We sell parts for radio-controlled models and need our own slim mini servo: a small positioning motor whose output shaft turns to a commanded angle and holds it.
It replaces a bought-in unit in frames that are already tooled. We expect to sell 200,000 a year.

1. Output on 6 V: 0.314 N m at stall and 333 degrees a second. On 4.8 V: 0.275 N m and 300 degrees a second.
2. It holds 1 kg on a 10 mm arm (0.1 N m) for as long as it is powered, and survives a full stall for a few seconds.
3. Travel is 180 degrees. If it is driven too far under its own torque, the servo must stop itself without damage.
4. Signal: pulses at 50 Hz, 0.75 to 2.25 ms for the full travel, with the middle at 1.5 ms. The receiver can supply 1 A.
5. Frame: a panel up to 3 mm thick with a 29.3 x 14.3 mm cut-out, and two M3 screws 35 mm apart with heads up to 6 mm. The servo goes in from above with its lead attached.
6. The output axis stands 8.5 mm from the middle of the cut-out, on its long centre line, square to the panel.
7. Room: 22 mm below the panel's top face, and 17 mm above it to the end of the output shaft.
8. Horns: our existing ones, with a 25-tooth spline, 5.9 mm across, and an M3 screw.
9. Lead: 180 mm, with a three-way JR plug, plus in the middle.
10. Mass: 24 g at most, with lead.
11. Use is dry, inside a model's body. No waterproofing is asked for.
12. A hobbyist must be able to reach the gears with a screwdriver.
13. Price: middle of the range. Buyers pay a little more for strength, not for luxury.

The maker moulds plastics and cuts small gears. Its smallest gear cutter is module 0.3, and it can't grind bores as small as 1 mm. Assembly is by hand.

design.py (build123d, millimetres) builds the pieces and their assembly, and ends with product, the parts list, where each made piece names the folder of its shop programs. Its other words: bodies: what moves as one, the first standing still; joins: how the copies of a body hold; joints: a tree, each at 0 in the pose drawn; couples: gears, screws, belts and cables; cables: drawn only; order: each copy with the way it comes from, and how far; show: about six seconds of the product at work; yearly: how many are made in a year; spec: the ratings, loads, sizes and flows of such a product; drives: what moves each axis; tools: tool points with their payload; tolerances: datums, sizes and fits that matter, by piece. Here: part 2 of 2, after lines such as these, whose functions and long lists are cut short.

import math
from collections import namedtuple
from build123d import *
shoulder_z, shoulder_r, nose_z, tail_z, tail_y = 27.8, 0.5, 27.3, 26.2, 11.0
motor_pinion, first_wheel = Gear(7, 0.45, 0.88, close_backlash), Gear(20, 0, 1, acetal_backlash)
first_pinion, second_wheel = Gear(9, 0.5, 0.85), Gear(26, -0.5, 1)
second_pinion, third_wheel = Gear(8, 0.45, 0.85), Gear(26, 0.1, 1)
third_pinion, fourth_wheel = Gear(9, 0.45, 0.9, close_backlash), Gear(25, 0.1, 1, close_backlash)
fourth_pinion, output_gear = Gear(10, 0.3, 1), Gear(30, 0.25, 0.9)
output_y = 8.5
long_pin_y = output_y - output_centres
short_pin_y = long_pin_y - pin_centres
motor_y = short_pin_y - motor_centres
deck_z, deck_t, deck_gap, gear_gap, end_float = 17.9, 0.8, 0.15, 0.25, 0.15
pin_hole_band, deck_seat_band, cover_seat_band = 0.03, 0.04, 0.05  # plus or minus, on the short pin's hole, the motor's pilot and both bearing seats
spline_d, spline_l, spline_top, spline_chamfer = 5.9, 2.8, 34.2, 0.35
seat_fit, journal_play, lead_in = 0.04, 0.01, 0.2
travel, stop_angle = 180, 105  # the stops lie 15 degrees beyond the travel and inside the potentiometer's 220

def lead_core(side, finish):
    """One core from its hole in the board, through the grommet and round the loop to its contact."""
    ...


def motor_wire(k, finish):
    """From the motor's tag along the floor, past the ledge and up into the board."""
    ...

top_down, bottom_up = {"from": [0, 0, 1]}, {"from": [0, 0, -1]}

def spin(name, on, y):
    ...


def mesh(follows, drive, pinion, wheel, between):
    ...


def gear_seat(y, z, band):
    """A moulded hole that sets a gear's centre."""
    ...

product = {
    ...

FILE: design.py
    # The board lies between ribs and ledges, the grommet is pinched in its notch, and the contacts are latched in the plug.
    # The lead and the two motor wires are soldered; they are cables, without joins
    "bodies": {
        "case": ["Middle case-1"],
        "output": ["Output shaft-1", "Stop pin-1", "Upper bearing inner ring-1", "Lower bearing inner ring-1", "Drive key-1", "Potentiometer shaft-1"],
        "fourth gear": ["Fourth wheel-1", "Fourth pinion-1"],
        "third gear": ["Third wheel-1", "Third pinion-1"],
        "second gear": ["Second wheel-1", "Second pinion-1"],
        "first gear": ["First wheel-1", "First pinion-1"],
        "rotor": ["Motor shaft-1", "Motor pinion-1"],
    },
    "joins": [
        ["Motor pinion-1", "Motor shaft-1", "press"],
        ["First pinion-1", "First wheel-1", "press"],
        ["Second pinion-1", "Second wheel-1", "press"],
        ["Third pinion-1", "Third wheel-1", "press"],
        ["Fourth pinion-1", "Fourth wheel-1", "press"],
        ["Stop pin-1", "Output shaft-1", "press"],
        ["Drive key-1", "Output shaft-1", "press"],
        ["Drive key-1", "Potentiometer shaft-1", "press"],
        ["Upper bearing outer ring-1", "Top cover-1", "press"],
        ["Lower bearing outer ring-1", "Middle case-1", "press"],
        ["Long gear pin-1", "Middle case-1", "press"],
        ["Short gear pin-1", "Middle case-1", "press"],
        ["Motor can-1", "Middle case-1", "glue"],
        ["Potentiometer body-1", "Middle case-1", "glue"],
        ["Potentiometer body-1", "Control board-1", "solder"],
        ["Label-1", "Top cover-1", "glue"],  # self-adhesive
    ],
    "joints": [
        {**spin("output", "case", output_y), "range": [-travel / 2, travel / 2]},  # the controller's; the pin meets a lug 15 degrees further on
        spin("fourth gear", "case", long_pin_y),
        spin("third gear", "case", short_pin_y),
        spin("second gear", "case", long_pin_y),
        spin("first gear", "case", short_pin_y),
        spin("rotor", "case", motor_y),
    ],
    "couples": [
        mesh("fourth gear", "output", fourth_pinion, output_gear, ["Fourth pinion-1", "Output shaft-1"]),
        mesh("third gear", "fourth gear", third_pinion, fourth_wheel, ["Third pinion-1", "Fourth wheel-1"]),
        mesh("second gear", "third gear", second_pinion, third_wheel, ["Second pinion-1", "Third wheel-1"]),
        mesh("first gear", "second gear", first_pinion, second_wheel, ["First pinion-1", "Second wheel-1"]),
        mesh("rotor", "first gear", motor_pinion, first_wheel, ["Motor pinion-1", "First wheel-1"]),
    ],
    # The ratings are for 6 V; on 4.8 V the servo is rated 0.275 N m and 300 degrees a second.
    # A third of the stall torque is held for good: the gears' friction carries part of it, and the motor takes about 0.5 W.
    "drives": [{"joint": "output", "by": ["Motor can-1", "Motor shaft-1"], "rated": 0.1, "peak": 0.314, "speed": 333, "brake": False}],
    "tools": [{"on": "Output shaft-1", "at": [0, output_y, spline_top], "payload_kg": 1}],  # the load hangs on the user's horn, 10 mm from the axis
    # Supply: 4.8 to 6 V from the receiver, 0.9 A at stall, by the red and brown cores (26 AWG) to J1; it feeds the chip U1 and the bridge Q1 to Q4.
    # Reference: 2.5 V, 0.5 mA from U1 to the potentiometer.
    # Command: pulses of 1.5 ms at mid travel and 0.75 to 2.25 ms for all of it, at 50 Hz, by the orange core to J1 and U1. There is no brake or stop button: without pulses the bridge is off.
    # The trimmer RV1 sets mid travel at 1.5 ms, and the span with it; the C0G timing capacitor keeps it so.
    # Motor: from the bridge (4 A transistors) at J3 and J4 by two wires of 30 AWG. Potentiometer: its three pins are soldered in the board as RV2, the wiper to U1.
    "cables": [
        lead_core(-1, "#f08a2c plastic"), lead_core(0, "#e8332a plastic"), lead_core(1, "#a86a58 plastic"),
        motor_wire(0, "red plastic"), motor_wire(1, "black plastic"),
    ],
    "order": [
        {"put": ["Middle case-1"]},
        {"put": ["Lower bearing outer ring-1", "Lower bearing inner ring-1"], **top_down, "travel": 8},
        {"group": "motor", "steps": [{"put": ["Motor can-1", "Motor shaft-1"]}, {"put": ["Motor pinion-1"], **top_down, "travel": 4}]},
        {"put": ["@motor"], **bottom_up, "travel": 18},
        {"put": ["Long gear pin-1", "Short gear pin-1"], **top_down, "travel": 8},
        {"group": "first gear", "steps": [{"put": ["First wheel-1"]}, {"put": ["First pinion-1"], **top_down, "travel": 3}]},
        {"put": ["@first gear"], **top_down, "travel": 12},
        {"group": "second gear", "steps": [{"put": ["Second wheel-1"]}, {"put": ["Second pinion-1"], **top_down, "travel": 3}]},
        {"put": ["@second gear"], **top_down, "travel": 12},
        {"group": "third gear", "steps": [{"put": ["Third wheel-1"]}, {"put": ["Third pinion-1"], **top_down, "travel": 3}]},
        {"put": ["@third gear"], **top_down, "travel": 12},
        {"group": "fourth gear", "steps": [{"put": ["Fourth wheel-1"]}, {"put": ["Fourth pinion-1"], **top_down, "travel": 3}]},
        {"put": ["@fourth gear"], **top_down, "travel": 12},
        {"group": "output", "steps": [{"put": ["Output shaft-1"]}, {"put": ["Stop pin-1"], **bottom_up, "travel": 12}]},
        {"put": ["@output"], **top_down, "travel": 15},  # at mid travel
        {"group": "cover", "steps": [{"put": ["Top cover-1"]}, {"put": ["Upper bearing outer ring-1", "Upper bearing inner ring-1"], **bottom_up, "travel": 10}]},
        {"put": ["@cover"], **top_down, "travel": 16},  # teeth and pins are greased first; the grease is no piece
        {"group": "sensor", "steps": [{"put": ["Potentiometer body-1", "Potentiometer shaft-1"]}, {"put": ["Drive key-1"], **top_down, "travel": 3}]},
        {"put": ["@sensor"], **bottom_up, "travel": 15},  # its wiper centred; the key's funnel finds the tang and turns it into line
        # The lead and the motor wires are already in the board and hang down from it. The three pins and the motor's two tags are soldered from the open side, and RV1 is set.
        {"put": ["Control board-1"], **bottom_up, "travel": 8},
        {"put": ["Plug housing-1", "Plug contact-1", "Plug contact-2", "Plug contact-3"], **top_down, "travel": 10},
        {"group": "bottom", "steps": [{"put": ["Bottom cover-1"]}, {"put": ["Grommet-1"], **top_down, "travel": 8}]},  # the grommet comes threaded on the lead
        {"put": ["@bottom"], **bottom_up, "travel": 8},
        {"put": [f"Case screw-{k}" for k in (1, 2, 3, 4)], **bottom_up, "travel": 25},
        {"put": ["Label-1"], **top_down, "travel": 8},
    ],
    "show": [
        {"move": {"output": 90}, "seconds": 1.2},
        {"move": {"output": -90}, "seconds": 2},
        {"move": {"output": 45}, "seconds": 1.6},
        {"move": {"output": 0}, "seconds": 1},
    ],
    "tolerances": {
        "Middle case": {"features": [gear_seat(output_y, deck_z, deck_seat_band), gear_seat(short_pin_y, deck_z - lead_in, pin_hole_band), gear_seat(motor_y, deck_z - lead_in, deck_seat_band)]},
        "Top cover": {"features": [gear_seat(output_y, shoulder_z, cover_seat_band)]},
    },
    "spec": {"grams": 20, "volts": 6, "watts": 5.4, "mates": [["Output shaft-1", "M3"]], "loads": [{"joint": "output", "newton_metres": 0.314}]},
}
